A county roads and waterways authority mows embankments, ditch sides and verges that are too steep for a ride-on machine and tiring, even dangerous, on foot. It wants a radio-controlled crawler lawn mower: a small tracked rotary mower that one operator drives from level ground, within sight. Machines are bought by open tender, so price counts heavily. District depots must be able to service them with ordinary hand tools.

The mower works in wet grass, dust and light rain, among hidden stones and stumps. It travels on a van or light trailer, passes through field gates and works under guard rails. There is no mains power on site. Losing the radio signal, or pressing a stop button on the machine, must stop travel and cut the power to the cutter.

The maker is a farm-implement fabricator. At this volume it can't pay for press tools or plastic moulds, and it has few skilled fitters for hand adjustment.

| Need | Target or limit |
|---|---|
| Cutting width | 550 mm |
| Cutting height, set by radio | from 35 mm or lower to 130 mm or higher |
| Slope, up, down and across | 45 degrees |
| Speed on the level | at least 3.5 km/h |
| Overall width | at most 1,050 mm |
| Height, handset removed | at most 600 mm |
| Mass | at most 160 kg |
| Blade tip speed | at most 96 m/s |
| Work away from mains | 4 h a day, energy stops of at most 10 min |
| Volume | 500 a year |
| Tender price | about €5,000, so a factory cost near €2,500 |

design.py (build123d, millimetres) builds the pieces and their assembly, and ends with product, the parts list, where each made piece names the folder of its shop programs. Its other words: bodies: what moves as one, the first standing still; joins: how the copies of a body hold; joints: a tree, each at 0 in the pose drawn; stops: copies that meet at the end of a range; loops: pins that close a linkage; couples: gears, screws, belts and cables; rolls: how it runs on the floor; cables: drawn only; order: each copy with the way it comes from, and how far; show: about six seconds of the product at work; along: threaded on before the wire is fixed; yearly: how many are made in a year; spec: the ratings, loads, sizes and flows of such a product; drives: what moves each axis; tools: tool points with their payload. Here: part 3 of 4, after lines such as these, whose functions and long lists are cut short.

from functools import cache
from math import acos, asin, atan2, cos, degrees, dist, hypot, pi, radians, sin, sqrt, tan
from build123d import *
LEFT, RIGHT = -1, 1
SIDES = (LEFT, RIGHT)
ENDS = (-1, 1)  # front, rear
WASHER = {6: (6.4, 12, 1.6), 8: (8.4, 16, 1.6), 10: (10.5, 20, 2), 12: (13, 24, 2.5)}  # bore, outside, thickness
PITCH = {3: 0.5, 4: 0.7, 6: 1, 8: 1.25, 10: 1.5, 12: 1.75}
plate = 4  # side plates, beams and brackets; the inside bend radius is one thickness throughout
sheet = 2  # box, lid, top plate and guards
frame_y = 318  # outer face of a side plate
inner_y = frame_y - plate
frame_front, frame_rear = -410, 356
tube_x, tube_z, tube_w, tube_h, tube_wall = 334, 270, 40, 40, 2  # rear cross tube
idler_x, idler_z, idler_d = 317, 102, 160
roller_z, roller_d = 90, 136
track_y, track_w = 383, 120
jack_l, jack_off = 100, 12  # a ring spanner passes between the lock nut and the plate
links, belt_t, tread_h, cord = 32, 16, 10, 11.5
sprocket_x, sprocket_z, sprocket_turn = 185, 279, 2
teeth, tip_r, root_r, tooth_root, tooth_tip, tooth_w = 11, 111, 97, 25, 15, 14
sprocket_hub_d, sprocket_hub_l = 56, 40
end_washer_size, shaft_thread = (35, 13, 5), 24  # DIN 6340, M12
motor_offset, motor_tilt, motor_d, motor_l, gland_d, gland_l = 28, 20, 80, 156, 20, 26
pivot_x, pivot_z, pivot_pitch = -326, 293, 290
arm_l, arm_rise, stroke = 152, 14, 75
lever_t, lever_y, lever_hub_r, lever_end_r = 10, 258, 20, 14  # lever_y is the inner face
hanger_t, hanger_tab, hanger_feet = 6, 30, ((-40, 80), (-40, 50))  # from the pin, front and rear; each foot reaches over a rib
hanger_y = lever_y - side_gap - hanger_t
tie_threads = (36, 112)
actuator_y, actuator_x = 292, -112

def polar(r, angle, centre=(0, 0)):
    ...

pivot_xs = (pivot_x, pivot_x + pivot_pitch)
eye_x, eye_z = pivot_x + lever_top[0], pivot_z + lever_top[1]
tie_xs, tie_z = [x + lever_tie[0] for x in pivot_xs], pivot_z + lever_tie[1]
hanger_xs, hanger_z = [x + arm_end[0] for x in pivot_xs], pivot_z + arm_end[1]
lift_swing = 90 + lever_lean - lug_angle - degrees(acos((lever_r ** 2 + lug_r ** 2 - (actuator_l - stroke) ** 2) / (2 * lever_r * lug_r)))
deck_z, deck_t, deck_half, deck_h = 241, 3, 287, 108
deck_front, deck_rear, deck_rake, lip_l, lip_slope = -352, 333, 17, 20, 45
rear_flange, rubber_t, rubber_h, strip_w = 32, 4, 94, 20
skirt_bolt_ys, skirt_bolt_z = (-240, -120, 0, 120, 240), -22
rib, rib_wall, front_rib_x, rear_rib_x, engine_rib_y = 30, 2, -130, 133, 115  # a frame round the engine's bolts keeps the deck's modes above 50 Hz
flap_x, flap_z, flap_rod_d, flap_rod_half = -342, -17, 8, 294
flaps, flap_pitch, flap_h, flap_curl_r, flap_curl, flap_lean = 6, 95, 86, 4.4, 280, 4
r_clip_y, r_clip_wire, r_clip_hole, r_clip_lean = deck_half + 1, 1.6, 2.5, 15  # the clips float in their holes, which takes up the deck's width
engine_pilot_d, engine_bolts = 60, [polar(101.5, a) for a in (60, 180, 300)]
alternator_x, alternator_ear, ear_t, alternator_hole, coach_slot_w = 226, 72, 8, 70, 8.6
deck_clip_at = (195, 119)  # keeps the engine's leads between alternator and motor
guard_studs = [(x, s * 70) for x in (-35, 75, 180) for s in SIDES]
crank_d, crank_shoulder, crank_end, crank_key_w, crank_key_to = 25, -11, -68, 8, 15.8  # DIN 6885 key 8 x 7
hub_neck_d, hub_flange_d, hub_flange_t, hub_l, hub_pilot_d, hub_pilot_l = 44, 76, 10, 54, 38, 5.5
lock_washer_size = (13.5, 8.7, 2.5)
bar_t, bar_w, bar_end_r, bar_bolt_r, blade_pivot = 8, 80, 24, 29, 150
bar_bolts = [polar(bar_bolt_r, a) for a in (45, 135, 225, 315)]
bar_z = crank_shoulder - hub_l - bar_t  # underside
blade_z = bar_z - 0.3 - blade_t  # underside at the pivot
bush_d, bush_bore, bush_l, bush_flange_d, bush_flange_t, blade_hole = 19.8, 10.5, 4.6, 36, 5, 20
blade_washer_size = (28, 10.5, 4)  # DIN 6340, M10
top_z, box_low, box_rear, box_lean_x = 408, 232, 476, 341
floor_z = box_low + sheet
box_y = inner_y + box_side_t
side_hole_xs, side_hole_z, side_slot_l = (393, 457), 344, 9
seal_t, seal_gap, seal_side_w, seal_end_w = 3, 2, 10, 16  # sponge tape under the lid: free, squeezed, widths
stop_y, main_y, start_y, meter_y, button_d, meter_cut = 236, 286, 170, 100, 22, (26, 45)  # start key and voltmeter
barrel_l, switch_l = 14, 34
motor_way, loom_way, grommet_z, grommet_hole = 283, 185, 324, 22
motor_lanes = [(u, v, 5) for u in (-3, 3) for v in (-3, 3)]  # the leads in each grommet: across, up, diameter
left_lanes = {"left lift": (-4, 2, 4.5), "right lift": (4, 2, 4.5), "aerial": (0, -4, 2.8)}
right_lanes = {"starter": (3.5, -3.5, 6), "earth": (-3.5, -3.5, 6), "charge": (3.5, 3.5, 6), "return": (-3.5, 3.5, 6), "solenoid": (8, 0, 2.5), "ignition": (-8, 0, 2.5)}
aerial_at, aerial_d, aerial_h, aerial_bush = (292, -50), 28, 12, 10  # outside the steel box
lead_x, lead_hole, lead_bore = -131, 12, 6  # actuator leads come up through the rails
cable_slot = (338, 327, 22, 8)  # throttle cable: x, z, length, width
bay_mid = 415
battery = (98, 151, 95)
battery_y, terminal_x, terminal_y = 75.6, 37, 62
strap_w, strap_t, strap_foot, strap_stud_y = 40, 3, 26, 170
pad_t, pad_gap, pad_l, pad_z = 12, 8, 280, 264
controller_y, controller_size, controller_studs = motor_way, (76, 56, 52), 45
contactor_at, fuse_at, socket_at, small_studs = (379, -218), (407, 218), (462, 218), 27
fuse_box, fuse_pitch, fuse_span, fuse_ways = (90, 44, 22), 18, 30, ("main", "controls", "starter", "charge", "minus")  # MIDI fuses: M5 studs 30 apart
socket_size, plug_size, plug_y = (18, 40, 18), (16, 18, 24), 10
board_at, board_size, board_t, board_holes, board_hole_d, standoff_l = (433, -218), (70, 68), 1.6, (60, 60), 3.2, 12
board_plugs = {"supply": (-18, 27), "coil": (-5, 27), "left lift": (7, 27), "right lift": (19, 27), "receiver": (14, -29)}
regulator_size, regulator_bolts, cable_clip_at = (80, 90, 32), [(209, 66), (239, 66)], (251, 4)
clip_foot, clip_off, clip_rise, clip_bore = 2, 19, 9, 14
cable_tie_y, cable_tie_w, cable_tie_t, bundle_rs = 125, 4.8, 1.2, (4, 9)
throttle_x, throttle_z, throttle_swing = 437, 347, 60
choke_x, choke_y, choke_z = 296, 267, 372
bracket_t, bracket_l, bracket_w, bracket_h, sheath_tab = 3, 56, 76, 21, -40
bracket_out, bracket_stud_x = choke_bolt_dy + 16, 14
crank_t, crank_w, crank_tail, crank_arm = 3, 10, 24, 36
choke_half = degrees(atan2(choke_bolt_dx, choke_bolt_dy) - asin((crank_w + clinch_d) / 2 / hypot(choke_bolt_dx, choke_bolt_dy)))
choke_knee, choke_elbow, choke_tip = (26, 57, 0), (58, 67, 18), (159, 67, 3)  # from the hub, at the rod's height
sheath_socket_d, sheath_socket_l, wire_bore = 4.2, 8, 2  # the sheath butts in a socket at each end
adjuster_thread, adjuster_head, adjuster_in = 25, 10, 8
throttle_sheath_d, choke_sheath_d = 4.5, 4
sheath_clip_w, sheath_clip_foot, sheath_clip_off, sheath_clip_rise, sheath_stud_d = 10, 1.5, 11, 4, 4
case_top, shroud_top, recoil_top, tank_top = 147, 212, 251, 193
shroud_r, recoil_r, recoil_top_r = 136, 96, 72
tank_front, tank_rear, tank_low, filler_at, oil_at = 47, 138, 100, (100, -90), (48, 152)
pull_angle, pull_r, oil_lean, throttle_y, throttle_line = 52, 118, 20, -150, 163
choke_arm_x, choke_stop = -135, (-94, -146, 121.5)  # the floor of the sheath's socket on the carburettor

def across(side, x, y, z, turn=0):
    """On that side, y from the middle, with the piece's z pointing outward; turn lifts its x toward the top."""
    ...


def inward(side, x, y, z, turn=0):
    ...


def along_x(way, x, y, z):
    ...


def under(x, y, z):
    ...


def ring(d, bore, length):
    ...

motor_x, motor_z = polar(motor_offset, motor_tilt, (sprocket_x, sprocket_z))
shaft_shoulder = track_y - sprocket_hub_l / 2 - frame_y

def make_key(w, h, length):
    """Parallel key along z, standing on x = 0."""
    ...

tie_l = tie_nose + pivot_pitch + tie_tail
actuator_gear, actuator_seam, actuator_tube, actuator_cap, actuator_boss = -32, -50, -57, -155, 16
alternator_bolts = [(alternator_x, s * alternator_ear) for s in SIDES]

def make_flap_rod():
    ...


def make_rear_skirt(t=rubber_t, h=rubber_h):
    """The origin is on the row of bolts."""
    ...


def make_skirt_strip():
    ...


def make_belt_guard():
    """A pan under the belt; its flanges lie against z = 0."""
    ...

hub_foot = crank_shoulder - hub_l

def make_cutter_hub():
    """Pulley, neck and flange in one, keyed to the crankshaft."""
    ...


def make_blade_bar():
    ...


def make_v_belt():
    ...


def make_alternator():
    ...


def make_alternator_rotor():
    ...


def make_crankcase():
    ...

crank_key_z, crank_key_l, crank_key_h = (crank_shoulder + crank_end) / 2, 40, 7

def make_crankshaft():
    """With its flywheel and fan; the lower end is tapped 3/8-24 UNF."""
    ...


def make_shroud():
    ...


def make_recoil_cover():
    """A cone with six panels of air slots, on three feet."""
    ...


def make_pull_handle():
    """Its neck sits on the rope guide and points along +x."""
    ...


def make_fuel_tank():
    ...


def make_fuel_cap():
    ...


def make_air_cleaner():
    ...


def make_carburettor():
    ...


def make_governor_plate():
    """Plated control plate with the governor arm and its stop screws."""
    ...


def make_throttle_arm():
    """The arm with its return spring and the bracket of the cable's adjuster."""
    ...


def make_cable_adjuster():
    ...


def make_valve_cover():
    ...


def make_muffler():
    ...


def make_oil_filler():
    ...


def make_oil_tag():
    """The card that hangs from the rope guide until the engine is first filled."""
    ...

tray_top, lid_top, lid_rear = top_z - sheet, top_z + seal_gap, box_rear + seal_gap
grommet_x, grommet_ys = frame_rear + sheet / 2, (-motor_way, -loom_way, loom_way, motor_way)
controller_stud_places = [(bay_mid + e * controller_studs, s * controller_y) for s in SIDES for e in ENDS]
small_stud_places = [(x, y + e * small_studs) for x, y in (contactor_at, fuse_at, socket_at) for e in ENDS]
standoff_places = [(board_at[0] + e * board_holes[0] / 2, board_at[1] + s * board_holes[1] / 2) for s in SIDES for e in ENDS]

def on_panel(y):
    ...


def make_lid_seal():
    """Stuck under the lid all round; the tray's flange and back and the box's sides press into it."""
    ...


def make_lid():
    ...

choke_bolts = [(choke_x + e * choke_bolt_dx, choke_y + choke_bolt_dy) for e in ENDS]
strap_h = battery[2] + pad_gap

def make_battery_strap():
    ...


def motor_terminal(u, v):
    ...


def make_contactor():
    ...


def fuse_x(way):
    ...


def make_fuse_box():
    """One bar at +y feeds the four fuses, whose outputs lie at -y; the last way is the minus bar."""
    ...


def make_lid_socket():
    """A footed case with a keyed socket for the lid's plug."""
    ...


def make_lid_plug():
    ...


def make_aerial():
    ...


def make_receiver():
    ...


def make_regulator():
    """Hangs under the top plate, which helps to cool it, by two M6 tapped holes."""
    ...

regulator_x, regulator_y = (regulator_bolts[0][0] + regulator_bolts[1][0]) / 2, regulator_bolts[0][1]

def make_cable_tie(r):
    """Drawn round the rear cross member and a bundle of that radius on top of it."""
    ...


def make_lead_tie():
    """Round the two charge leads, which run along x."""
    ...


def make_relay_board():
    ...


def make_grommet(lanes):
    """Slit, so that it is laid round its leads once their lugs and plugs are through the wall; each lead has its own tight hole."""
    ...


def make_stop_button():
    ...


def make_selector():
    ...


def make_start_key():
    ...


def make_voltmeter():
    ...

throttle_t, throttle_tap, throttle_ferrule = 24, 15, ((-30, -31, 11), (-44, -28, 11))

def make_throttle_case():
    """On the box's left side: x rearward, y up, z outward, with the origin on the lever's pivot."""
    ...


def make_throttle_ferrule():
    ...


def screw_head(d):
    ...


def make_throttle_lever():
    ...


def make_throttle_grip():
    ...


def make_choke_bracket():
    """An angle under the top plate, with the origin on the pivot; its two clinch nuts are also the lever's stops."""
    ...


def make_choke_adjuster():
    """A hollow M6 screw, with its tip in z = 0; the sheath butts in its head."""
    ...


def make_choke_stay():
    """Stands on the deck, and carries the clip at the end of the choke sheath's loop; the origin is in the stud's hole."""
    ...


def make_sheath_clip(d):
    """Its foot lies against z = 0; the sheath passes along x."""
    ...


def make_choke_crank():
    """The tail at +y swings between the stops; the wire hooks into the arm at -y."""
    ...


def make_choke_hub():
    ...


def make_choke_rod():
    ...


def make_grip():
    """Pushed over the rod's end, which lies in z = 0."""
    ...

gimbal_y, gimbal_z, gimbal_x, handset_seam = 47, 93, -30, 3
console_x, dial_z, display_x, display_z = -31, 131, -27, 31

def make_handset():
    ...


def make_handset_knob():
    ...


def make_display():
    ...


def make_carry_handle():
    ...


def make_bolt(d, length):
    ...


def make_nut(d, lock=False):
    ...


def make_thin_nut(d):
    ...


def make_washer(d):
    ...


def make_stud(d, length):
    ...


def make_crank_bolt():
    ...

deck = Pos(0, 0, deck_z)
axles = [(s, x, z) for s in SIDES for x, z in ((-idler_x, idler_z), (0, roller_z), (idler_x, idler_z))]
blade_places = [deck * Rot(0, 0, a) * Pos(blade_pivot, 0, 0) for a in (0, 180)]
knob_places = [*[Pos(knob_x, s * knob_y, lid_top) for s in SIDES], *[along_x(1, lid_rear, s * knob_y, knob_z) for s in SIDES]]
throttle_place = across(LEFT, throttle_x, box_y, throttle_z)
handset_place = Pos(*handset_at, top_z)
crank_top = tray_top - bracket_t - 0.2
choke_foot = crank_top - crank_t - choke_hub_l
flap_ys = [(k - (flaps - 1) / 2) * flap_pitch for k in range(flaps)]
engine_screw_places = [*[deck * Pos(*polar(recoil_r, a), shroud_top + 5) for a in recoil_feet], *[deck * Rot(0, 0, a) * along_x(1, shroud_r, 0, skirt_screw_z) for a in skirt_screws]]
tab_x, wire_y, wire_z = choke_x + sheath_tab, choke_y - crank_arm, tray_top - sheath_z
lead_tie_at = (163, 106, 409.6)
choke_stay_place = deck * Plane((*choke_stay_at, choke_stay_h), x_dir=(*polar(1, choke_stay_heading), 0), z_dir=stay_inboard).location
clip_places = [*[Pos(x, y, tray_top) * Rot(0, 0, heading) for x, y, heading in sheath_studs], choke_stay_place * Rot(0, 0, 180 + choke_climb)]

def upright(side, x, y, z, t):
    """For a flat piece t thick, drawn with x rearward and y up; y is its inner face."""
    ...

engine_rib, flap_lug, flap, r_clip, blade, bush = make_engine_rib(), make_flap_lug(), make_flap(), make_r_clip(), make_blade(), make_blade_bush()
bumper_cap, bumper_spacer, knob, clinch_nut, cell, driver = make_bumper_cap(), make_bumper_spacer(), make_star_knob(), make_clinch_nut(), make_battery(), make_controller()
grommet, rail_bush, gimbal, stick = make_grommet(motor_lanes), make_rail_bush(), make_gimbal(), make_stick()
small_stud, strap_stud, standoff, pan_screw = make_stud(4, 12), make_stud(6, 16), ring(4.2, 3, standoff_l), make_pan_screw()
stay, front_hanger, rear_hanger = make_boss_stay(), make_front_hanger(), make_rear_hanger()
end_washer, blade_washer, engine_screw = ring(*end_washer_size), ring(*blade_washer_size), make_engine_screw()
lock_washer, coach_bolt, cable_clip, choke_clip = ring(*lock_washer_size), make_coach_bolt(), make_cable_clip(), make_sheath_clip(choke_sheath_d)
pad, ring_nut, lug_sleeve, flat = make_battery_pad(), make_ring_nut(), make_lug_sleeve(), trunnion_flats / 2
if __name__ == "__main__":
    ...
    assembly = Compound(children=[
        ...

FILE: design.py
        *[deck * along_x(1, (front_rib_x + rear_rib_x + rib) / 2, s * engine_rib_y, -deck_t - rib / 2) * engine_rib for s in SIDES],  # Engine rib
        *[deck * across(LEFT, flap_x, -y - (flap_pitch + plate) / 2, flap_z) * flap_lug for y in flap_ys[:-1]],  # Flap lug
        *[upright(s, hanger_xs[0], hanger_y, hanger_z, hanger_t) * front_hanger for s in SIDES],  # Front hanger
        *[upright(s, hanger_xs[1], hanger_y, hanger_z, hanger_t) * rear_hanger for s in SIDES],  # Rear hanger
        deck * across(LEFT, flap_x, 0, flap_z, -r_clip_lean) * make_flap_rod(),  # Flap rod-1
        *[deck * Pos(flap_x, y, flap_z) * Rot(0, -flap_lean, 0) * flap for y in flap_ys],  # Flap
        *[deck * across(LEFT, flap_x, s * r_clip_y, flap_z, -r_clip_lean) * r_clip for s in SIDES],  # Rod clip
        deck * along_x(1, deck_rear, 0, skirt_bolt_z) * make_rear_skirt(),  # Rear skirt-1
        deck * along_x(1, deck_rear + rubber_t, 0, skirt_bolt_z) * make_skirt_strip(),  # Skirt strip-1
        *[deck * along_x(1, deck_rear + rubber_t + sheet, y, skirt_bolt_z) * make_bolt(6, 20) for y in skirt_bolt_ys],  # Skirt bolt
        *[deck * along_x(-1, deck_rear - deck_t, y, skirt_bolt_z) * make_nut(6, True) for y in skirt_bolt_ys],  # Skirt nut
        deck * make_crankcase(),  # Crankcase-1
        deck * make_crankshaft(),  # Crankshaft-1
        deck * make_shroud(),  # Shroud-1
        deck * make_recoil_cover(),  # Recoil cover-1
        *[place * engine_screw for place in engine_screw_places],  # Engine screw
        deck * Pos(*polar(pull_r, pull_angle), recoil_top - 14) * Rot(0, 0, pull_angle) * Rot(-20, 0, 0) * make_pull_handle(),  # Pull handle-1
        deck * make_fuel_tank(),  # Fuel tank-1
        deck * Pos(*filler_at, tank_top + 10) * make_fuel_cap(),  # Fuel cap-1
        deck * make_air_cleaner(),  # Air cleaner-1
        deck * make_carburettor(),  # Carburettor-1
        deck * make_governor_plate(),  # Governor plate-1
        deck * make_throttle_arm(),  # Throttle arm-1
        deck * along_x(1, 29, throttle_y, throttle_line) * make_cable_adjuster(),  # Cable adjuster-1
        deck * make_valve_cover(),  # Valve cover-1
        deck * make_muffler(),  # Muffler-1
        deck * make_oil_filler(),  # Oil filler-1
        deck * make_oil_tag(),  # Oil tag-1
        *[deck * under(x, y, -deck_t) * lock_washer for x, y in engine_bolts],  # Engine washer
        *[deck * under(x, y, -deck_t - lock_washer_size[2]) * make_bolt(8, 20) for x, y in engine_bolts],  # Engine bolt
        deck * Pos(alternator_x, 0, 0) * make_alternator(),  # Alternator-1
        deck * Pos(alternator_x, 0, 0) * make_alternator_rotor(),  # Alternator rotor-1
        *[deck * under(x, y, -deck_t) * coach_bolt for x, y in alternator_bolts],  # Alternator bolt
        *[deck * Pos(x, y, ear_t) * make_washer(8) for x, y in alternator_bolts],  # Alternator washer
        *[deck * Pos(x, y, ear_t + WASHER[8][2]) * make_nut(8, True) for x, y in alternator_bolts],  # Alternator nut
        deck * Pos(*deck_clip_at, 0) * Rot(0, 180, 0) * cable_clip,  # Deck clip-1
        deck * Pos(*deck_clip_at, clip_foot) * make_bolt(6, 16),  # Deck clip bolt-1
        deck * under(*deck_clip_at, -deck_t) * make_nut(6, True),  # Deck clip nut-1
        Pos(tube_x, -cable_tie_y, tube_z) * make_cable_tie(bundle_rs[0]),  # Left cable tie-1
        Pos(tube_x, cable_tie_y, tube_z) * make_cable_tie(bundle_rs[1]),  # Right cable tie-1
        deck * make_v_belt(),  # V-belt-1
        deck * Pos(0, 0, -deck_t) * make_belt_guard(),  # Belt guard-1
        *[deck * under(x, y, 0) * strap_stud for x, y in guard_studs],  # Guard stud
        *[deck * under(x, y, -deck_t - sheet) * make_nut(6, True) for x, y in guard_studs],  # Guard nut
        deck * Pos(crank_key_to - crank_key_h - 0.3, 0, crank_key_z) * make_key(crank_key_w, crank_key_h, crank_key_l),  # Crank key-1
        deck * make_cutter_hub(),  # Cutter hub-1
        deck * under(0, 0, hub_foot - hub_pilot_l) * ring(hub_pilot_d - 2, 10, 5),  # Crank washer-1
        deck * under(0, 0, hub_foot - hub_pilot_l - 5) * make_crank_bolt(),  # Crank bolt-1
        deck * Pos(0, 0, bar_z) * make_blade_bar(),  # Blade bar-1
        *[deck * under(x, y, bar_z) * lock_washer for x, y in bar_bolts],  # Bar washer
        *[deck * under(x, y, bar_z - lock_washer_size[2]) * make_bolt(8, 20) for x, y in bar_bolts],  # Bar bolt
        *[place * Pos(0, 0, blade_z) * blade for place in blade_places],  # Blade
        *[place * Pos(0, 0, bar_z - bush_l) * bush for place in blade_places],  # Blade bush
        *[place * under(0, 0, bar_z - bush_l - bush_flange_t) * make_bolt(10, 35) for place in blade_places],  # Blade bolt
        *[place * Pos(0, 0, bar_z + bar_t) * blade_washer for place in blade_places],  # Blade washer
        *[place * Pos(0, 0, bar_z + bar_t + blade_washer_size[2]) * make_nut(10, True) for place in blade_places],  # Blade nut
        make_lid(),  # Lid-1
        make_lid_seal(),  # Lid seal-1
        *[place * knob for place in knob_places],  # Star knob
        *[place * under(0, 0, -2 * sheet - seal_gap) * clinch_nut for place in knob_places],  # Clinch nut
        on_panel(stop_y) * make_stop_button(),  # Stop button-1
        on_panel(main_y) * make_selector(),  # Main switch-1
        on_panel(start_y) * make_start_key(),  # Start key-1
        *[on_panel(y) * under(0, 0, -sheet) * ring_nut for y in (stop_y, main_y, start_y)],  # Ring nut
        on_panel(meter_y) * make_voltmeter(),  # Voltmeter-1
        *[along_x(1, grommet_x, s * motor_way, grommet_z) * grommet for s in SIDES],  # Grommet
        along_x(1, grommet_x, -loom_way, grommet_z) * make_grommet(left_lanes.values()),  # Left loom grommet-1
        along_x(1, grommet_x, loom_way, grommet_z) * make_grommet(right_lanes.values()),  # Right loom grommet-1
        *[Pos(bay_mid, s * battery_y, floor_z) * Rot(0, 0, 90 - 90 * s) * cell for s in SIDES],  # Battery
        *[place * pad for place in (under(bay_mid, 0, floor_z + strap_h), along_x(1, frame_rear + sheet, 0, pad_z), along_x(-1, box_rear - 2 * sheet, 0, pad_z))],  # Battery pad
        Pos(bay_mid, 0, floor_z) * make_battery_strap(),  # Battery strap-1
        *[Pos(bay_mid, s * strap_stud_y, box_low) * strap_stud for s in SIDES],  # Strap stud
        *[Pos(bay_mid, s * strap_stud_y, floor_z + strap_t) * make_nut(6, True) for s in SIDES],  # Strap nut
        *[Pos(bay_mid, s * controller_y, floor_z) * driver for s in SIDES],  # Motor controller
        Pos(*contactor_at, floor_z) * make_contactor(),  # Contactor-1
        Pos(*fuse_at, floor_z) * make_fuse_box(),  # Fuse box-1
        Pos(*socket_at, floor_z) * make_lid_socket(),  # Lid socket-1
        Pos(*socket_at, floor_z) * Pos(0, plug_y, socket_size[2]) * make_lid_plug(),  # Lid plug-1
        *[Pos(x, y, box_low) * small_stud for x, y in controller_stud_places + small_stud_places],  # Stud
        *[Pos(x, y, floor_z + 3) * make_nut(4, True) for x, y in controller_stud_places + small_stud_places],  # Stud nut
        *[Pos(x, y, box_low) * standoff for x, y in standoff_places],  # Standoff
        Pos(*board_at, box_low + standoff_l) * make_relay_board(),  # Relay board-1
        *[Pos(x, y, box_low + standoff_l + board_t) * pan_screw for x, y in standoff_places],  # Board screw
        Pos(bay_mid, -battery_y, floor_z + strap_h + strap_t) * make_receiver(),  # Receiver-1
        Pos(*aerial_at, top_z) * make_aerial(),  # Aerial-1
        under(*aerial_at, tray_top) * make_thin_nut(10),  # Aerial nut-1
        Pos(regulator_x, regulator_y, tray_top) * make_regulator(),  # Regulator-1
        Pos(*cable_clip_at, tray_top) * cable_clip,  # Cable clip-1
        Pos(*lead_tie_at) * make_lead_tie(),  # Lead tie-1
        *[Pos(x, y, top_z) * make_washer(6) for x, y in (*regulator_bolts, cable_clip_at, *choke_bolts)],  # Top washer
        *[Pos(x, y, top_z + WASHER[6][2]) * make_bolt(6, 16) for x, y in (*regulator_bolts, cable_clip_at, *choke_bolts)],  # Top bolt
        under(*cable_clip_at, tray_top - clip_foot) * make_nut(6, True),  # Clip nut-1
        throttle_place * make_throttle_case(),  # Throttle case-1
        throttle_place * make_throttle_lever(),  # Throttle lever-1
        throttle_place * make_throttle_grip(),  # Throttle grip-1
        throttle_place * make_throttle_ferrule(),  # Throttle ferrule-1
        throttle_place * Pos(0, 0, throttle_t - 1.5) * screw_head(10),  # Throttle pivot-1
        across(LEFT, side_hole_xs[0], box_y + 3, side_hole_z) * make_bolt(6, 16),  # Throttle bolt-1
        inward(LEFT, side_hole_xs[0], inner_y, side_hole_z) * make_nut(6, True),  # Throttle nut-1
        inward(LEFT, side_hole_xs[1], inner_y, side_hole_z) * make_bolt(6, 16),  # Throttle screw-1
        Pos(choke_x, choke_y, tray_top) * make_choke_bracket(),  # Choke bracket-1
        *[under(x, y, tray_top - bracket_t) * clinch_nut for x, y in choke_bolts],  # Stop nut
        across(RIGHT, choke_x + bracket_stud_x, choke_y + bracket_out - bracket_t, wire_z) * make_stud(6, 12),  # Bracket stud-1
        across(RIGHT, choke_x + bracket_stud_x, choke_y + bracket_out, wire_z) * make_nut(6),  # Bracket nut-1
        along_x(-1, tab_x + adjuster_in, wire_y, wire_z) * make_choke_adjuster(),  # Choke adjuster-1
        *[along_x(way, x, wire_y, wire_z) * Rot(0, 0, 30) * make_thin_nut(6) for way, x in ((-1, tab_x), (1, tab_x + bracket_t))],  # Adjuster nut
        Pos(choke_x, choke_y, crank_top - crank_t) * Rot(0, 0, -choke_half) * make_choke_crank(),  # Choke crank-1
        Pos(choke_x, choke_y, choke_foot) * make_choke_hub(),  # Choke hub-1
        Pos(choke_x, choke_y, choke_z) * make_choke_rod(),  # Choke rod-1
        Pos(choke_x, choke_y, choke_z) * Plane(choke_tip, z_dir=Vector(choke_tip) - Vector(choke_elbow)).location * make_grip(),  # Grip-1
        Pos(choke_x, choke_y, top_z) * make_bolt(6, 50),  # Choke bolt-1
        under(choke_x, choke_y, choke_foot) * ring(12, 6.4, 0.5),  # Wave washer-1
        under(choke_x, choke_y, choke_foot - 0.5) * make_nut(6, True),  # Choke nut-1
        choke_stay_place * make_choke_stay(),  # Choke stay-1
        *[place * under(0, 0, t) * small_stud for place, t in zip(clip_places, (sheet, sheet, sheet, plate))],  # Sheath stud
        clip_places[0] * make_sheath_clip(throttle_sheath_d),  # Throttle clip-1
        *[place * choke_clip for place in clip_places[1:]],  # Choke clip
        *[place * under(0, 0, -sheath_clip_foot) * make_nut(sheath_stud_d, True) for place in clip_places],  # Sheath nut
        handset_place * make_handset(),  # Handset-1
        *[handset_place * along_x(-1, gimbal_x + 6, s * gimbal_y, gimbal_z) * gimbal for s in SIDES],  # Gimbal
        *[handset_place * along_x(-1, gimbal_x + 1, s * gimbal_y, gimbal_z) * stick for s in SIDES],  # Stick
        handset_place * along_x(-1, console_x, 0, dial_z) * make_handset_knob(),  # Handset knob-1
        handset_place * along_x(-1, display_x, 0, display_z) * make_display(),  # Display-1
        handset_place * make_carry_handle(),  # Carry handle-1
    ])


# The product

def of(piece, *numbers):
    return [f"{piece}-{k}" for k in numbers or (1,)]


def every(piece, count):
    return of(piece, *range(1, count + 1))


def made(name, material, finish, **more):
    return {name: {"folder": name.lower().replace(" ", "_"), "material": material, "finish": finish, **more}}


def bought(what, *names, **more):
    return {name: {"bought": what, **more} for name in names}


def unit(what, parts):
    """The parts of one bought unit: name, finish, material, grams and threads."""
    return {name: {"bought": what, "finish": finish, "material": material, "grams": grams, **({"threads": threads} if threads else {})}
            for name, finish, material, grams, *threads in parts}


def thread(male, d, start, end, pitch=None):
    return {"male": male, "d": d, "pitch": pitch or PITCH[d], "from": list(start), "to": list(end)}


def put(copies, way=None, travel=600, **more):
    return {"put": copies, **({"from": list(way), "travel": travel} if way is not None else {}), **more}


def steer(copies, *moves):
    return {"put": copies, "path": [list(m) for m in moves]}


def hinge(name, on, moves, at, axis, **more):
    return {"name": name, "type": "hinge", "on": on, "moves": moves, "at": list(at), "axis": list(axis), **more}


UP, DOWN, FORE, AFT, Y = (0, 0, 1), (0, 0, -1), (-1, 0, 0), (1, 0, 0), (0, 1, 0)
RED, BLACK, GREY, ZINC, YELLOW_ZINC, BLACK_ZINC = "#bf0a1c paint", "#1c1c1f paint", "#3a3c40 paint", "zinc steel", "#c4ad62 zinc", "#232326 zinc"
S235, S355, DC01, FREE_CUTTING, IRON = "mild steel S235", "structural steel S355", "steel DC01", "free-cutting steel 11SMnPb30", "ductile iron"
ALLOY, SHROUD, DARK, WHITE = "aluminium A380", "#272a30 plastic", "#1d1d20 plastic", "#dfe1e8 plastic"
hands = [(1, LEFT, "left"), (2, RIGHT, "right")]
wheel_names = [f"{hand} {which}" for _, _, hand in hands for which in ("front idler", "middle wheel", "rear idler")]
wheel_copies = ["Idler-1", "Middle wheel-1", "Idler-2", "Idler-3", "Middle wheel-2", "Idler-4"]
side_plates, hangers = ["Left side plate-1", "Right side plate-1"], every("Front hanger", 2) + every("Rear hanger", 2)
box_sides = ["Left box side-1", "Right box side-1"]
cable_ties, grommets = ["Left cable tie-1", "Right cable tie-1"], [*every("Grommet", 2), "Left loom grommet-1", "Right loom grommet-1"]
engine_parts = [
    ("Crankcase", "#74777b paint", ALLOY, 5600, *[thread(False, 8, (x, y, 0), (x, y, 16)) for x, y in engine_bolts]),
    ("Crankshaft", "steel", "ductile iron", 3900, thread(False, 9.52, (0, 0, crank_end), (0, 0, crank_end + 40), 1.058)),
    ("Shroud", SHROUD, "PP", 520), ("Recoil cover", "#26282c plastic", "PA6-GF30", 480), ("Pull handle", SHROUD, "PP", 40),
    ("Fuel tank", DARK, "HDPE", 420), ("Fuel cap", DARK, "HDPE", 40), ("Air cleaner", SHROUD, "PP", 380), ("Carburettor", "aluminium", ALLOY, 300),
    ("Governor plate", ZINC, DC01, 60), ("Throttle arm", ZINC, DC01, 90), ("Cable adjuster", "brass", "brass C360", 15),
    ("Engine screw", ZINC, "bolt steel 23MnB4", 4), ("Valve cover", ZINC, DC01, 120), ("Muffler", BLACK, DC01, 900), ("Oil filler", DARK, "PA6", 70), ("Oil tag", "#f2d40a plastic", "PP", 3)]
handset_parts = [("Handset", WHITE, "ABS", 480), ("Gimbal", DARK, "ABS", 20), ("Stick", "aluminium", "aluminium 6061-T6", 4), ("Handset knob", DARK, "ABS", 2),
                 ("Display", "#7d8a80 plastic", "PC", 10), ("Carry handle", "chrome", "stainless steel 304", 9)]
barrel = thread(True, button_d, (0, 0, 0), (0, 0, -barrel_l), 1.5)
engine = [c for part in engine_parts for c in every(part[0], len(engine_screw_places) if part[0] == "Engine screw" else 1)]
ribs, flap_lugs = ["Deck rib-1", "Front rib-1", *every("Engine rib", 2)], every("Flap lug", flaps - 1)
throttle = [f"Throttle {part}-1" for part in ("case", "lever", "grip", "ferrule", "pivot")]
box_studs = len(controller_stud_places + small_stud_places)
handset = ["Handset-1", *every("Gimbal", 2), *every("Stick", 2), "Handset knob-1", "Display-1", "Carry handle-1"]

# Screws that have neither lock nut nor lock washer go in with thread locker, and pins with grease
pieces = {
    **made("Left side plate", S235, RED), **made("Right side plate", S235, RED), **made("Front cross member", S235, RED), **made("Rear cross member", S235, RED),
    **made("Wheel beam", S235, RED), **made("Gusset", S235, RED), **made("Tension lug", S235, RED), **made("Pivot boss", S235, RED), **made("Actuator lug", S235, RED),
    **made("Rail tube", S235, RED), **made("Front stiffener", S235, RED), **made("Rear stiffener", S235, RED),
    **made("Boss stay", S235, RED), **made("Box tray", DC01, RED), **made("Left box side", S235, RED), **made("Right box side", S235, RED), **made("Post", S235, RED), **made("Top plate", DC01, RED), **made("Lid", DC01, RED),
    **made("Bumper", S235, GREY), **made("Bumper cap", DC01, GREY), **made("Bumper spacer", FREE_CUTTING, ZINC),
    **made("Idler", IRON, "#26272b paint"), **made("Middle wheel", IRON, "#26272b paint"), **made("Sprocket", IRON, "#26272b paint"),
    **made("Axle", "steel C45", ZINC), **made("Axle collar", FREE_CUTTING, ZINC), **made("Inner collar", FREE_CUTTING, ZINC), **made("Axle spacer", FREE_CUTTING, ZINC),
    **made("Front lever", S355, BLACK), **made("Rear lever", S355, BLACK), **made("Torque tube", S235, BLACK),
    **made("Pivot pin", FREE_CUTTING, YELLOW_ZINC), **made("Hanger pin", FREE_CUTTING, YELLOW_ZINC), **made("Trunnion", FREE_CUTTING, YELLOW_ZINC),
    **made("Tie rod", S235, YELLOW_ZINC, threads=[thread(True, 6, (0, 0, 0), (0, 0, tie_threads[0])), thread(True, 6, (0, 0, tie_l - tie_threads[1]), (0, 0, tie_l))]),
    **made("Tie spring", "stainless steel 304", "stainless steel"), **made("Eye spacer", FREE_CUTTING, BLACK_ZINC), **made("Lug sleeve", FREE_CUTTING, ZINC),
    **made("Deck", S235, BLACK), **made("Deck rib", S235, BLACK), **made("Front hanger", S235, BLACK), **made("Rear hanger", S235, BLACK),
    **made("Front rib", S235, BLACK), **made("Engine rib", S235, BLACK), **made("Flap lug", S235, BLACK), **made("Flap", DC01, BLACK), **made("Flap rod", S235, ZINC),
    **made("Rear skirt", "rubber EPDM", "black rubber"), **made("Skirt strip", DC01, BLACK), **made("Belt guard", DC01, BLACK),
    **made("Cutter hub", "steel C45", ZINC), **made("Blade bar", S355, BLACK), **made("Blade", "alloy steel 42CrMo4", BLACK),
    **made("Blade bush", "alloy steel 42CrMo4", ZINC), **made("Battery strap", S235, ZINC), **made("Battery pad", "foam", "black rubber"),
    **made("Relay board", "FR4", "#1d6b3a plastic"), **made("Choke bracket", S235, YELLOW_ZINC), **made("Choke crank", S235, YELLOW_ZINC),
    **made("Choke hub", S235, YELLOW_ZINC), **made("Choke rod", S355, YELLOW_ZINC), **made("Choke stay", S235, BLACK),
    **unit("sealed ball bearing 6203-2RS, 17 x 40 x 12", [
        ("Bearing inner ring", "steel", "bearing steel 100Cr6", 22), ("Bearing outer ring", "steel", "bearing steel 100Cr6", 43)]),
    **bought("DIN 472 circlip 40 x 1.75", "Circlip", material="spring steel", finish="blackened steel", flexible=True),
    **bought("ISO4017 M10x50", "Axle bolt"), **bought("ISO4762 M10x35", "Axle screw", finish=ZINC), **bought("ISO7089 M10", "Axle washer"),
    **bought("ISO4017 M10x35", "Blade bolt"), **bought("ISO7040 M10", "Blade nut"),  # class 10.9 and 10; all other screws are 8.8
    **bought("DIN 6340 thick washer 10.5 x 28 x 4", "Blade washer", material="steel C45", finish=ZINC),
    **bought("DIN 6340 thick washer 13 x 35 x 5", "End washer", material="steel C45", finish="blackened steel"),
    **bought("ISO4032 M10", "Jack nut"), **bought("ISO7089 M12", "Sprocket washer"), **bought("ISO7040 M12", "Sprocket nut"),
    **bought("ISO4017 M8x55", "Bumper bolt"), **bought("ISO4017 M8x20", "Engine bolt", "Bar bolt"), **bought("ISO4762 M8x50", "Lug screw", finish=ZINC),
    **bought("ISO4762 M8x60", "Eye screw", finish=ZINC), **bought("ISO7089 M8", "Alternator washer", "Eye washer"),
    **bought("ISO7040 M8", "Bumper nut", "Lug nut", "Eye nut", "Alternator nut"), **bought("ISO4762 M6x40", "Gearmotor screw", finish=ZINC),
    **bought("ISO7040 M6", "Gearmotor nut", "Skirt nut", "Guard nut", "Strap nut", "Clip nut", "Deck clip nut",
             "Throttle nut", "Choke nut", "Spring nut"), **bought("ISO4032 M6", "Tie nut", "Bracket nut"),
    **bought("ISO4035 M6", "Adjuster nut"), **bought("ISO4035 M10x1", "Aerial nut"), **bought("STUD M6x12", "Bracket stud"),
    **bought("Bowden cable adjuster M6 x 25", "Choke adjuster", material="brass C360", finish="brass", threads=[thread(True, 6, (0, 0, 0), (0, 0, adjuster_thread))]),
    **bought("ISO4017 M6x20", "Skirt bolt"), **bought("ISO4017 M6x16", "Top bolt", "Throttle bolt", "Throttle screw", "Deck clip bolt"),
    **bought("ISO4017 M6x50", "Choke bolt"), **bought("ISO7089 M6", "Top washer"), **bought("DIN137 M6", "Wave washer"), **bought("CLINCH M6", "Clinch nut", "Stop nut"),
    **bought("STUD M6x16", "Strap stud", "Guard stud"), **bought("STUD M4x12", "Stud", "Sheath stud"), **bought("ISO10511 M4", "Stud nut", "Sheath nut"), **bought("STANDOFF M3x12", "Standoff"),
    **bought("ISO7045 M3x6", "Board screw"), **bought("DIN6799 9", "Pivot clip", "Hanger clip", "Trunnion clip"),
    **bought("DIN 6885 parallel key 6 x 6 x 36", "Sprocket key", material="steel C45", finish="steel"),
    **bought("DIN 6885 parallel key 8 x 7 x 40", "Crank key", material="steel C45", finish="steel"),
    **bought("R-clip 1.6 mm", "Rod clip", material="stainless spring steel 301", finish="stainless steel", flexible=True),
    **bought("blade washer 10 x 36 x 5", "Crank washer", material="steel C45", finish=ZINC),
    **bought("hexagon bolt 3/8-24 UNF x 1 1/2, grade 8", "Crank bolt", material="alloy steel 42CrMo4", finish=ZINC,
             threads=[thread(True, 9.52, (0, 0, 0), (0, 0, -38), 1.058)]),
    **bought("socket cap screw M10 x 100, threaded to the head", "Jack screw", material="bolt steel 23MnB4", finish=ZINC,
             threads=[thread(True, 10, (0, 0, 0), (0, 0, -jack_l))]),
    **bought("ISO 8678 cup head bolt M8 x 25, short square neck", "Alternator bolt", material="bolt steel 23MnB4", finish=ZINC,
             threads=[thread(True, 8, (0, 0, -deck_t), (0, 0, -25))]),
    **bought("DIN 25201 wedge-lock washer M8", "Engine washer", "Bar washer", material="steel C45", finish=ZINC),
    **bought("star knob 32 with M6 x 12 stud", "Star knob", material="stainless steel 304", finish="chrome", grams=40, threads=[thread(True, 6, (0, 0, 0), (0, 0, -12))]),
    **bought("rubber track 120 wide, 32 links, steel corded", "Track", material="rubber NR", finish="#2a2a2c rubber", grams=7000),
    **bought("cogged V-belt XPZ 687", "V-belt", material="rubber CR", finish="black rubber"),
    **bought("slit multi-lead grommet for a 22 hole", "Grommet", "Left loom grommet", "Right loom grommet", material="rubber EPDM", finish="black rubber"),
    **bought("self-adhesive closed-cell EPDM sponge tape, 3 thick", "Lid seal", material="foam", finish="black rubber"),
    **bought("snap-in cable bush 6 in 12", "Rail bush", material="TPE", finish=DARK),
    **bought("lever grip 8 x 52", "Grip", material="TPE", finish=DARK),
    **bought("ring nut M22 x 1.5", "Ring nut", material="PA6", finish=DARK, threads=[thread(False, button_d, (0, 0, 0), (0, 0, 4), 1.5)]),
    **bought("cable tie 4.8 x 200", "Left cable tie", material="PA6", finish=DARK, flexible=True),
    **bought("cable tie 4.8 x 250", "Right cable tie", material="PA6", finish=DARK, flexible=True),
    **bought("cable tie 4.8 x 100", "Lead tie", material="PA6", finish=DARK, flexible=True),
    **bought("P-clip 14, M6", "Cable clip", "Deck clip", material="PA6", finish=DARK),

    **bought("P-clip 4.5, M4", "Throttle clip", material="PA6", finish=DARK), **bought("P-clip 4, M4", "Choke clip", material="PA6", finish=DARK),
    **unit("brushless geared motor 24 V 750 W, 3000 rpm, 30:1, with Hall sensors and spring brake", [
        *[(name, "#4b4c4c paint", ALLOY, 1900) for name in ("Left gearbox", "Right gearbox")], ("Drive motor", BLACK, "aluminium 6063-T6", 3600),
        ("Gearmotor shaft", "steel", "steel C45", 320, thread(True, 12, (0, 0, shaft_shoulder + sprocket_hub_l - 1), (0, 0, shaft_shoulder + sprocket_hub_l + shaft_thread)))]),
    **unit("linear actuator 24 V 60 W, 2200 N, 75 stroke, self-locking lead screw, with end switches", [
        ("Actuator case", "#dcdee2 paint", "aluminium 6063-T6", 820), ("Actuator wiper", DARK, "PA6", 10), ("Actuator rod", "chrome", "stainless steel 304", 170)]),
    **unit("vertical-shaft petrol engine 224 cc, 5 kW, recoil and 24 V electric start", engine_parts),
    **unit("permanent-magnet alternator 28 V 1500 W with SPZ pulley", [("Alternator", "aluminium", ALLOY, 3400), ("Alternator rotor", ZINC, "steel C45", 550)]),
    **unit("throttle control with friction lever", [
        ("Throttle case", "#2c2e32 plastic", "PA6", 70, thread(False, 6, *[(side_hole_xs[1] - throttle_x, side_hole_z - throttle_z, z) for z in (0, throttle_tap)])),
        ("Throttle lever", ZINC, DC01, 15), ("Throttle grip", DARK, "PA6", 12), ("Throttle ferrule", ZINC, DC01, 3), ("Throttle pivot", ZINC, "bolt steel 23MnB4", 1.2)]),
    **unit("radio handset 2.4 GHz, 7 channels, with its four AA cells", handset_parts),
    **unit("sealed lead-acid (AGM) battery 12 V 12 Ah, screw terminals", [("Battery", DARK, "ABS", 3600)]),
    **unit("brushless motor controller 24 V 60 A, servo-pulse input, brake output, supply current set to 27 A", [("Motor controller", "aluminium", "aluminium 6063-T6", 380)]),
    **unit("contactor 24 V 150 A with coil diode", [("Contactor", DARK, "PBT-GF30 V0", 220)]),
    **unit("fuse box 32 V with feed bar and minus bar: MIDI fuses 100 A main, 60 A starter and 80 A charge, blade fuse 10 A controls", [("Fuse box", DARK, "PBT-GF30 V0", 240)]),
    **unit("latching connector 5-way 13 A, its socket on a terminal base", [("Lid socket", DARK, "PBT-GF30 V0", 30), ("Lid plug", "#6f7378 plastic", "PBT-GF30 V0", 12)]),
    **unit("dome aerial 2.4 GHz, IP67, with its coaxial lead", [("Aerial", DARK, "ABS", 25, thread(True, aerial_bush, (0, 0, 0), (0, 0, -aerial_bush), 1))]),
    **unit("radio receiver 2.4 GHz, 5 V, 7 channels, fail-safe, aerial socket", [("Receiver", DARK, "ABS", 12)]),
    **unit("rectifier and float-charge regulator 27.4 V 55 A", [
        ("Regulator", "aluminium", ALLOY, 480, *[thread(False, 6, *[(x - regulator_x, 0, z) for z in (0, -14)]) for x, _ in regulator_bolts])]),
    **unit("emergency stop switch 22 mm, one break and one make contact, 24 V 10 A, IP65", [("Stop button", "#e01828 plastic", "PA6", 35, barrel)]),
    **unit("selector switch 22 mm, 24 V 10 A, IP65", [("Main switch", DARK, "PA6", 30, barrel)]),
    **unit("key switch 22 mm, momentary, 24 V 10 A, IP65", [("Start key", "chrome", "zinc", 50, barrel)]),
    **unit("panel voltmeter 24 V, snap-in", [("Voltmeter", DARK, "ABS", 20)]),
}

bodies = {
    "frame": ["Left side plate-1"],
    "lift shaft": [*every("Front lever", 2), "Torque tube-1", *every("Eye screw", 2), *every("Eye washer", 2), *every("Eye spacer", 2), *every("Eye nut", 2)],
    "deck": ["Deck-1", *ribs, *flap_lugs, *hangers, *of("Hanger pin", 1, 3), *of("Hanger clip", 1, 3),
             "Rear skirt-1", "Skirt strip-1", *every("Skirt bolt", 5), *every("Skirt nut", 5), *[c for c in engine if c != "Crankshaft-1"], *every("Engine bolt", 3),
             "Alternator-1", *every("Alternator bolt", 2), *every("Alternator washer", 2), *every("Alternator nut", 2), "V-belt-1", "Belt guard-1",
             *every("Guard stud", 6), *every("Guard nut", 6), *every("Engine washer", 3), "Deck clip-1", "Deck clip bolt-1", "Deck clip nut-1",
             "Choke stay-1", "Sheath stud-4", "Choke clip-3", "Sheath nut-4"],
    "cutter": ["Crankshaft-1", "Crank key-1", "Cutter hub-1", "Crank washer-1", "Crank bolt-1", "Blade bar-1", *every("Bar bolt", 4), *every("Blade bush", 2),
               *every("Blade bolt", 2), *every("Blade washer", 2), *every("Blade nut", 2), *every("Bar washer", 4)],
    "alternator": ["Alternator rotor-1"], "throttle": ["Throttle lever-1", "Throttle grip-1"], "choke": ["Choke crank-1", "Choke hub-1", "Choke rod-1", "Grip-1"],
    "flap rod": ["Flap rod-1", *every("Rod clip", 2)],
    **{f"blade {k}": of("Blade", k) for k in (1, 2)}, **{f"flap {k}": of("Flap", k) for k in range(1, flaps + 1)},
    **{name: [wheel_copies[k], *of("Bearing outer ring", 2 * k + 1, 2 * k + 2), *of("Circlip", k + 1)] for k, name in enumerate(wheel_names)},
}
joints = [
    hinge("lift", "frame", "lift shaft", (pivot_x, 0, pivot_z), Y, range=[0, lift_swing]),
    hinge("deck", "lift shaft", "deck", (hanger_xs[0], 0, hanger_z), Y),
    hinge("cutter", "deck", "cutter", (0, 0, deck_z), DOWN),
    hinge("alternator", "deck", "alternator", (alternator_x, 0, deck_z), DOWN),
    *[hinge(f"blade {k}", "cutter", f"blade {k}", (e * blade_pivot, 0, deck_z + blade_z), UP, holds_by="load") for k, e in ((1, 1), (2, -1))],
    hinge("flap rod", "deck", "flap rod", (flap_x, 0, deck_z + flap_z), Y, slack=True),  # floats between its clips
    *[hinge(f"flap {k}", "flap rod", f"flap {k}", (flap_x, y, deck_z + flap_z), Y, slack=True) for k, y in enumerate(flap_ys, 1)],
    *[hinge(name, "frame", name, (x, s * track_y, z), (0, -1, 0)) for name, (s, x, z) in zip(wheel_names, axles)],
    hinge("throttle", "frame", "throttle", (throttle_x, -box_y - throttle_t / 2, throttle_z), Y, range=[0, throttle_swing], holds_by=["Throttle case-1", "Throttle lever-1"]),
    hinge("choke", "frame", "choke", (choke_x, choke_y, choke_z), UP, range=[0, 2 * choke_half], holds_by=["Wave washer-1", "Choke hub-1"]),
]
loops, drives = [], [{"joint": "cutter", "by": ["Crankcase-1", "Crankshaft-1"], "rated": 12, "peak": 14, "speed": 18000}]
couples = [{"follows": "alternator", "drive": "cutter", "between": ["Alternator rotor-1", "Cutter hub-1"], "belt": "V-belt-1"}]
joins = [
    *[[a, b, "weld"] for a in side_plates for b in ("Front cross member-1", "Rear cross member-1")],  # all chassis seams are MIG fillets
    *[[c, "Torque tube-1", "weld"] for c in every("Front lever", 2)],
    *[[c, "Deck-1", "weld"] for c in (*hangers, *ribs, *flap_lugs, "Choke stay-1")],
    *[[c, "Front rib-1", "weld"] for c in every("Engine rib", 2)], *[[c, "Deck rib-1", "weld"] for c in every("Rear hanger", 2)],
    *[[c, "Bumper-1", "weld"] for c in every("Bumper cap", 2)],
    *[[c, "Top plate-1", "weld"] for c in (*every("Post", 2), "Box tray-1")],
    ["Choke crank-1", "Choke hub-1", "weld"], ["Choke rod-1", "Choke hub-1", "weld"], ["Grip-1", "Choke rod-1", "press"],
    *[[c, "Box tray-1", "press"] for c in every("Clinch nut", 4) + every("Strap stud", 2) + every("Stud", box_studs) + every("Standoff", 4)],
    *[[c, "Deck-1", "press"] for c in every("Guard stud", 6)], *[[c, "Choke bracket-1", "press"] for c in (*every("Stop nut", 2), "Bracket stud-1")],
    *[[c, "Top plate-1", "press"] for c in every("Sheath stud", 3)], ["Sheath stud-4", "Choke stay-1", "press"],
    *[[c, "Rear cross member-1", "tie"] for c in cable_ties], *[[c, "Box tray-1", "snap"] for c in grommets],
    ["Battery pad-1", "Battery strap-1", "glue"], *[[c, "Box tray-1", "glue"] for c in of("Battery pad", 2, 3)],
    ["Lid seal-1", "Lid-1", "glue"], ["Lid plug-1", "Lid socket-1", "press"], ["Throttle grip-1", "Throttle lever-1", "press"],
    ["Voltmeter-1", "Lid-1", "snap"], ["Receiver-1", "Battery strap-1", "glue"],  # the receiver sits on double-sided tape
    *[[c, "Flap rod-1", "snap"] for c in every("Rod clip", 2)], ["Handset-1", "Top plate-1", "rests"],
    *[[c, "Handset-1", "press"] for c in (*every("Gimbal", 2), "Handset knob-1", "Carry handle-1")], ["Display-1", "Handset-1", "glue"],
    *[[f"Stick-{k}", f"Gimbal-{k}", "press"] for k in (1, 2)],  # the handset comes screwed together, and its sticks and knob move
]
for k, wheel in enumerate(wheel_copies):
    joins += [[c, wheel, "press"] for c in of("Bearing outer ring", 2 * k + 1, 2 * k + 2)] + [[f"Circlip-{k + 1}", wheel, "snap"]]
for k, s, hand in hands:
    both, side_plate = (2 * k - 1, 2 * k), side_plates[k - 1]
    bodies |= {
        f"{hand} sprocket": [f"{piece}-{k}" for piece in ("Gearmotor shaft", "Sprocket key", "Sprocket", "End washer", "Sprocket washer", "Sprocket nut")],
        f"{hand} rear lever": [*of("Rear lever", k), *of("Hanger pin", 2 * k), *of("Hanger clip", 2 * k)],
        f"{hand} tie rod": [*of("Tie rod", k), *of("Tie spring", k), *of("Trunnion", *both), *of("Trunnion clip", *both), *of("Spring nut", k),
                            *of("Tie nut", *range(4 * k - 3, 4 * k + 1))],
        f"{hand} actuator case": [*of("Actuator case", k), *of("Actuator wiper", k)],
        f"{hand} actuator rod": of("Actuator rod", k),
    }
    joints += [
        hinge(f"{hand} track", "frame", f"{hand} sprocket", (sprocket_x, s * track_y, sprocket_z), (0, -1, 0)),
        hinge(f"{hand} rear lever", "frame", f"{hand} rear lever", (pivot_xs[1], s * (lever_y + lever_t / 2), pivot_z), Y),
        hinge(f"{hand} tie rod", "lift shaft", f"{hand} tie rod", (tie_xs[0], s * (lever_y + lever_t / 2), tie_z), Y),
        hinge(f"{hand} actuator pin", "frame", f"{hand} actuator case", (actuator_x, s * actuator_y, eye_z), Y),
        {"name": f"{hand} actuator", "type": "slide", "on": f"{hand} actuator case", "moves": f"{hand} actuator rod", "at": [actuator_x + actuator_cap, s * actuator_y, eye_z],
         "axis": list(AFT), "range": [0, stroke]},
    ]
    loops += [{"between": [f"{hand} {a}", b], "at": [x, s * y, z], "axis": list(Y)} for a, b, x, y, z in (
        ("tie rod", f"{hand} rear lever", tie_xs[1], lever_y + lever_t / 2, tie_z), ("actuator rod", "lift shaft", eye_x, actuator_y, eye_z))]
    loops += [{"between": ["deck", f"{hand} rear lever"], "type": "slot", "at": [hanger_xs[1], s * (hanger_y + hanger_t / 2), hanger_z], "axis": list(Y), "along": list(AFT)}]
    couples += [{"follows": wheel_names[w], "drive": f"{hand} track", "between": [wheel_copies[w], f"Sprocket-{k}"], "belt": f"Track-{k}",
                 "ratio": (root_r + cord) / ((idler_d if axles[w][1] else roller_d) / 2 + cord)} for w in range(3 * k - 3, 3 * k)]
    drives += [{"joint": f"{hand} track", "by": [f"Drive motor-{k}", f"Gearmotor shaft-{k}"], "rated": 64, "peak": 95, "speed": 600, "brake": True},  # 2.39 N m x 30 x 0.9
               {"joint": f"{hand} actuator", "by": [f"Actuator case-{k}", f"Actuator rod-{k}"], "rated": 2200, "peak": 2500, "speed": 8, "brake": True}]  # the lead screw locks itself
    joins += [[c, side_plate, "weld"] for c in (f"Wheel beam-{k}", box_sides[k - 1], f"Post-{k}", *of("Gusset", *both), *of("Pivot boss", *both), *of("Actuator lug", *both),
                                                *of("Tension lug", 4 * k - 2, 4 * k))]
    joins += [[c, f"Wheel beam-{k}", "weld"] for c in (*of("Gusset", *both), *of("Tension lug", 4 * k - 3, 4 * k - 1))] + [[box_sides[k - 1], "Box tray-1", "weld"]]
    joins += [[f"{piece}-{k}", c, "weld"] for piece, other in (("Rail tube", "Front cross member-1"), ("Front stiffener", f"Rail tube-{k}"), ("Rear stiffener", "Rear cross member-1"))
              for c in (side_plate, other)]
    joins += [[f"Boss stay-{n}", c, "weld"] for n in both for c in (side_plate, f"Pivot boss-{n}")]
    joins += [[f"Rail bush-{k}", side_plate, "snap"], [f"Actuator wiper-{k}", f"Actuator case-{k}", "press"]]


def cable(d, finish, *corners):
    """A cable round these corners, bent at 3.3 diameters; a corner that isn't on the frame ends in its body's name."""
    points, owners = [Vector(c[:3]) for c in corners], [c[3] if len(c) > 3 else "frame" for c in corners]
    ways = [(b - a).normalized() for a, b in zip(points, points[1:])]
    through = [(owners[0], points[0], ways[0])]
    for owner, p, a, b in zip(owners[1:], points[1:], ways, ways[1:]):
        reach = 3.3 * d * tan(radians(a.get_angle(b) / 2))
        through += [(owner, p - a * reach, a), (owner, p + b * reach, b)]
    through.append((owners[-1], points[-1], ways[-1]))
    return {"d": d, "finish": finish, "through": [[owner, list(p), list(way)] for owner, p, way in through]}


def fuse(way, rise, stud=-1, dx=0):
    """Up from a stud of the fuse box: -1 is a fuse's output, 1 the feed bar."""
    x, y = fuse_at[0] + fuse_x(way) + dx, fuse_at[1] + stud * fuse_span / 2
    return [(x, y, floor_z + fuse_box[2] + 10), (x, y, rise)]


def controller(side, dy, rise, dx=-21):
    x, y = bay_mid + dx, side * controller_y + dy
    return [(x, y, rise), (x, y, floor_z + controller_size[2] + 10)]


def contactor(dx, dy, rise):
    x, y = contactor_at[0] + dx, contactor_at[1] + dy
    return [(x, y, floor_z + (60 if abs(dy) < 5 else 48)), (x, y, rise)]


def socket(dx, dy, rise):
    x, y = socket_at[0] + dx, socket_at[1] + dy
    return [(x, y, floor_z + socket_size[2] + plug_size[2] * (dy == plug_y)), (x, y, rise)]


def panel(y, dx=0, depth=switch_l, lead=11):
    return [tuple((on_panel(y) * Pos(dx, 0, -z)).position) for z in (depth, depth + lead)]


def board(plug, rise):
    x, y = board_plugs[plug]
    return [(board_at[0] + x, board_at[1] + y, z) for z in (box_low + standoff_l + board_t, rise)]


def through_wall(lead, inside=24, outside=23):
    y, (u, v, _) = (-loom_way, left_lanes[lead]) if lead in left_lanes else (loom_way, right_lanes[lead])
    return [(x, y + u, grommet_z + v) for x in (grommet_x + inside, grommet_x - outside)]


def lane_z(lead):
    return grommet_z + (left_lanes | right_lanes)[lead][1]


def on_tube(y, dx, dz):
    return tube_x + dx, y, tube_z + tube_h / 2 + dz


def on_deck(x, y, z):
    return x, y, deck_z + z, "deck"


def service_loop(dx, dz, u, v):
    """Under the right tie, in an arch that is long enough for the deck's travel, through the deck's clip and over its rib; dx, dz and u, v place a lead in the bundle."""
    x, y = deck_clip_at[0], deck_clip_at[1] - clip_off + u
    return [on_tube(cable_tie_y + 20, dx, dz), on_tube(y, dx, dz), (300 + v, y, 352 + v), (240 - v, y, 352 + v), on_deck(240 - v, y, clip_rise + v),
            on_deck(x - 18 + v / 2, y, clip_rise + v), on_deck(rear_rib_x + 20 + v / 2, y, rib + 14 + v), on_deck(rear_rib_x - 20, y, rib + 14 + v)]


def actuator_lead(side):
    y = side * actuator_y
    return [(270, y, 337), (150, y, 337), (60, y, 322), (lead_x, y, 322), (lead_x, y, eye_z - actuator_boss, f"{'left' if side == LEFT else 'right'} actuator case")]


def motor_lead(side, u, v, d):
    """u counts outward."""
    dx, dy = motor_terminal(side * u, v)
    x, y, z, way = bay_mid + dx, side * controller_y + dy, grommet_z + v, side * (motor_way + u)
    gland_y, axis = side * (frame_y - motor_l - gland_d / 2 + u), polar(v, motor_tilt + 90, (motor_x, motor_z))
    (x0, z0), (x1, z1) = [polar(r, motor_tilt, axis) for r in (gland_l, 84 - u)]
    return cable(d, LOOM, (x, y, floor_z + controller_size[2] + 6), (x, y, z), (bay_mid - 16, way, z), (x1, way, z), (x1, gland_y, z1), (x0, gland_y, z0))


def charge_lead(finish, lead, *start):
    """Forward beside the regulator, and up in an arch to its front."""
    u, _, d = right_lanes[lead]
    y, front = lead_tie_at[1] + u, regulator_x - regulator_size[0] / 2
    return cable(d, finish, *start, *through_wall(lead), (300, y + 35, 364), (143, y + 6, 364), (143, y, 398), (lead_tie_at[0], y, 418), (front, y, 399))


def passes(at, heading, climb=0):
    """A point of a sheath and its direction there; heading counts from +x toward +y."""
    return [at[3] if len(at) > 3 else "frame", list(at[:3]), [*polar(cos(radians(climb)), heading), sin(radians(climb))]]


def through_clip(place, body="frame", way=1):
    ends = [(place * Pos(e * way * sheath_clip_w / 2, -sheath_clip_off, -sheath_clip_rise)).position for e in ENDS]
    return [[body, list(p), list((ends[1] - ends[0]).normalized())] for p in ends]


def sheath(d, *through):
    return {"d": d, "finish": MINUS, "through": list(through)}


def bare_wire(*points):
    return {"d": 1.2, "finish": "steel", "through": [[body, list(at), list(FORE)] for body, at in points]}


# Rails. 24 V traction: two 12 V 12 Ah batteries in series, the fuse box's feed bar, 100 A fuse, contactor, two controllers, on 16 and 10 mm2.
# Each controller draws 27 A at most, so the running alternator carries both; it gives its motor 37 A rated and 60 A for seconds, slowing it if need be.
# Each drive motor has three phase leads of 6 mm2 with ring lugs, and one lead with a small keyed plug for Hall sensors and brake.
# 27.4 V charge: three phases from the alternator to the regulator, then 54 A on 10 mm2 through an 80 A fuse to the feed bar.
# That is the batteries' float voltage, at which they limit their own current. 24 V starter: 60 A fuse, 10 mm2.
# 24 V controls, 1.5 mm2: 10 A fuse, lid plug, main switch, the stop button's break contact; behind it lie the relay board, the contactor's coil, the voltmeter
# and the start key, which alone feeds the starter's solenoid. All returns meet on the minus bar.
# 5 V: the board's converter, 0.5 A, for its processor and the receiver, which sends board and controllers their pulses; its aerial stands on the top plate.
# The board has one bridge for each actuator, limited to 2.9 A. Its relay earths the ignition when it drops, and so does the stop button's make contact.
# So the stop button cuts tracks, lift, starter and engine; unplugging the lid does too.
# Plugs at the board: supply JST VH 3-way, each actuator JST VH 2-way, contactor's coil Mini-Fit Jr. 2-way, receiver JST XH 4-way.
PLUS, MINUS, LOOM = "red rubber", "black rubber", "#2b2b2b rubber"
pole_z, pole_in, pole_out = floor_z + battery[2] + 4, battery_y + terminal_y - 5, battery_y + terminal_y + 5
pole_front, pole_rear, receiver_z = bay_mid - terminal_x, bay_mid + terminal_x, floor_z + strap_h + strap_t + 7
lead_z, lead_y = tray_top - clip_rise, cable_clip_at[1] - clip_off
wire_tip = (tab_x + adjuster_in, wire_y, wire_z)
sheath_seat = (wire_tip[0] - adjuster_thread - adjuster_head + sheath_socket_l, wire_y, wire_z)
cables = [
    # Traction
    cable(7, PLUS, (pole_rear, -pole_in, pole_z), (pole_rear, pole_in, pole_z)),  # link between the batteries
    cable(7, PLUS, (pole_front, pole_out, pole_z), (pole_front, 160, pole_z + 5), *fuse("controls", 346, 1)[::-1]),  # to the feed bar
    cable(7, PLUS, *fuse("main", 358), *contactor(-10, 0, 358)[::-1]),
    cable(6, PLUS, *contactor(10, -3, 335), *controller(LEFT, 15, 335, -26)),
    cable(6, PLUS, *contactor(10, 3, 356), (379, -160, 356), (379, 215, 356), *controller(RIGHT, -15, 352, -26)),
    cable(6, MINUS, (pole_front, -pole_out, pole_z), (pole_front, -165, pole_z + 8), (377, -250, 344), *controller(LEFT, -15, 344)),
    cable(6, MINUS, (pole_front, -pole_in, pole_z), (pole_front, -110, pole_z), (388, -60, 338), (388, 95, 345), (440, 160, 348), *fuse("minus", 348, 0, -3)[::-1]),
    cable(6, MINUS, *fuse("minus", 342, 1, -3), *controller(RIGHT, 15, 345)),
    *[motor_lead(s, *lane) for s in SIDES for lane in motor_lanes],
    # The lid: one five-core lead, whose bight lets it be lifted and laid aside, and links between its switches
    cable(7.5, LOOM, *socket(0, plug_y, 352), (socket_at[0], -10, 352), (410, -10, 364), (422, 190, 366), tuple((on_panel(stop_y - 7) * Pos(7, 0, -28)).position)),
    cable(3, LOOM, *panel(main_y - 4, lead=12), *panel(stop_y + 5, lead=12)[::-1]),
    cable(4, LOOM, *panel(start_y + 4, lead=14), *panel(stop_y - 5, lead=14)[::-1]),  # to the key and back
    cable(3, LOOM, *panel(start_y - 5), *panel(meter_y, depth=20, lead=20)[::-1]),
    # Controls
    cable(2.5, PLUS, *fuse("controls", 280), (398, 211, 280), (450, 211, 280), *socket(-5, -10, 270)[::-1]),
    cable(2.5, MINUS, *fuse("minus", 288, 0, 3), *socket(3, -4, 288)[::-1]),
    cable(5, LOOM, *socket(4, -11, 343), (466, 160, 343), (466, -150, 343), (440, -178, 343), *board("supply", 343)[::-1]),  # switched plus, minus and ignition
    cable(3, LOOM, *board("coil", 294), *contactor(12, 14, 294)[::-1]),
    cable(3, LOOM, (bay_mid + 8, -battery_y - 22, receiver_z), (bay_mid + 8, -125, receiver_z), *board("receiver", 350)[::-1]),
    cable(2, LOOM, (bay_mid, -battery_y - 22, receiver_z), (bay_mid, -200, receiver_z), *controller(LEFT, 17, 340, -15)),
    cable(2, LOOM, (bay_mid + 8, 22 - battery_y, receiver_z), (bay_mid + 8, 100, receiver_z + 8), (415, 215, 355), *controller(RIGHT, -17, 335, -15)),
    cable(2.8, MINUS, (bay_mid - 8, -battery_y - 22, receiver_z), (bay_mid - 8, -160, receiver_z), (400, -178, 322), *through_wall("aerial"), (310, -150, 345), (*aerial_at, 372),
          (*aerial_at, top_z - aerial_bush)),
    # Lift
    cable(4.5, LOOM, *board("left lift", lane_z("left lift")), (417, -199, lane_z("left lift")), *through_wall("left lift"), (322, 40 - actuator_y, 337), *actuator_lead(LEFT)),
    cable(4.5, LOOM, *board("right lift", 332), (425, -181, 330), *through_wall("right lift"), on_tube(-150, 0, 4), on_tube(-100, 0, 4), on_tube(80, 4.5, 12), on_tube(135, 4.5, 12), on_tube(160, 13, 5),
          (345, 230, 302), (318, actuator_y - 40, 338), *actuator_lead(RIGHT)),
    # Engine: starter, its solenoid, earth and ignition
    cable(6, PLUS, *fuse("starter", lane_z("starter")), *through_wall("starter", 16, 29), *service_loop(-3.3, 6, 3.2, 0), on_deck(90, 185, 36), on_deck(-16, 190, 60), on_deck(-16, 146, 60)),
    cable(2.5, PLUS, *socket(-5, -16, 300), (440, 200, 337), (395, 199, 335), *through_wall("solenoid", 12, 34), *service_loop(-1, 11, 0, 4.6),
          on_deck(90, 178, 44), on_deck(-16, 184, 75), on_deck(-16, 146, 75)),
    cable(6, MINUS, *fuse("minus", lane_z("earth") - 6, -1, -3), (410, loom_way - 3.5, lane_z("earth")), *through_wall("earth"), *service_loop(3.3, 6, -3.2, 0), on_deck(66, 64, 44)),
    cable(2.5, MINUS, *socket(1, -17, 310), (445, 177, lane_z("ignition")), *through_wall("ignition", outside=14), on_tube(165, 7, 2), *service_loop(0, 1.6, 0, -4.6), on_deck(85, 170, 32), on_deck(35, 172, 92),
          on_deck(15, 162, 106), on_deck(-45, 152, 120), on_deck(*polar(shroud_r - 1, 115), 130)),
    # Charge; the alternator's lead loops on its left, where the deck's travel can't pinch it against the rear cross member
    cable(10.5, LOOM, (205, regulator_y - regulator_size[1] / 2, lead_z), (205, lead_y, lead_z), (292, lead_y, lead_z), on_deck(265, -130, 129), on_deck(290, -135, 53),
          on_deck(275, -64, 53), on_deck(alternator_x - 16, -64, 53)),
    charge_lead(PLUS, "charge", *fuse("charge", lane_z("charge"))),
    charge_lead(MINUS, "return", *fuse("minus", lane_z("return"), -1, 3), (415, loom_way - 3.5, lane_z("return"))),
    # Throttle sheath: through the side plate and up to its clip; from there to the engine's adjuster it hangs in a free loop, inboard of the left motor
    sheath(throttle_sheath_d, passes((393, -box_y - 11, 319), 180, 12), passes((362, -326, 325), 168, 8), passes((cable_slot[0], plate / 2 - frame_y, cable_slot[1]), 145, 4),
           passes((306, -272, 340), 120, 28), *through_clip(clip_places[0]), passes((253, -136, 364), 100, -60), passes((206, -106, 316), 175),
           passes(on_deck(106, throttle_y, throttle_line), 180), passes(on_deck(83, throttle_y, throttle_line), 180)),
    # Choke sheath: across under the top plate in two clips, then in a free loop behind the left rail to the clip on the deck's stay
    sheath(choke_sheath_d, passes(sheath_seat, 180), passes((225, wire_y, wire_z), 180), passes((160, 160, 386), 270, -3), *through_clip(clip_places[1]),
           passes((218, -122, tray_top - sheath_clip_rise), 265), *through_clip(clip_places[2]), passes((98, -215, 345), 240, -68), passes((38, -200, 252), 148),
           *through_clip(clip_places[3], "deck", -1), *[passes(on_deck(choke_stop[0] + dx, *choke_stop[1:]), 180) for dx in (sheath_socket_l, 0)]),
    bare_wire(("choke", (*polar(crank_arm, -90 - choke_half, (choke_x, choke_y)), crank_top - crank_t)), ("frame", wire_tip), ("frame", sheath_seat)),
    bare_wire(*[("deck", on_deck(x, *choke_stop[1:])[:3]) for x in (choke_stop[0], choke_arm_x + 4)]),
]


def out(side):
    return 0, side, 0
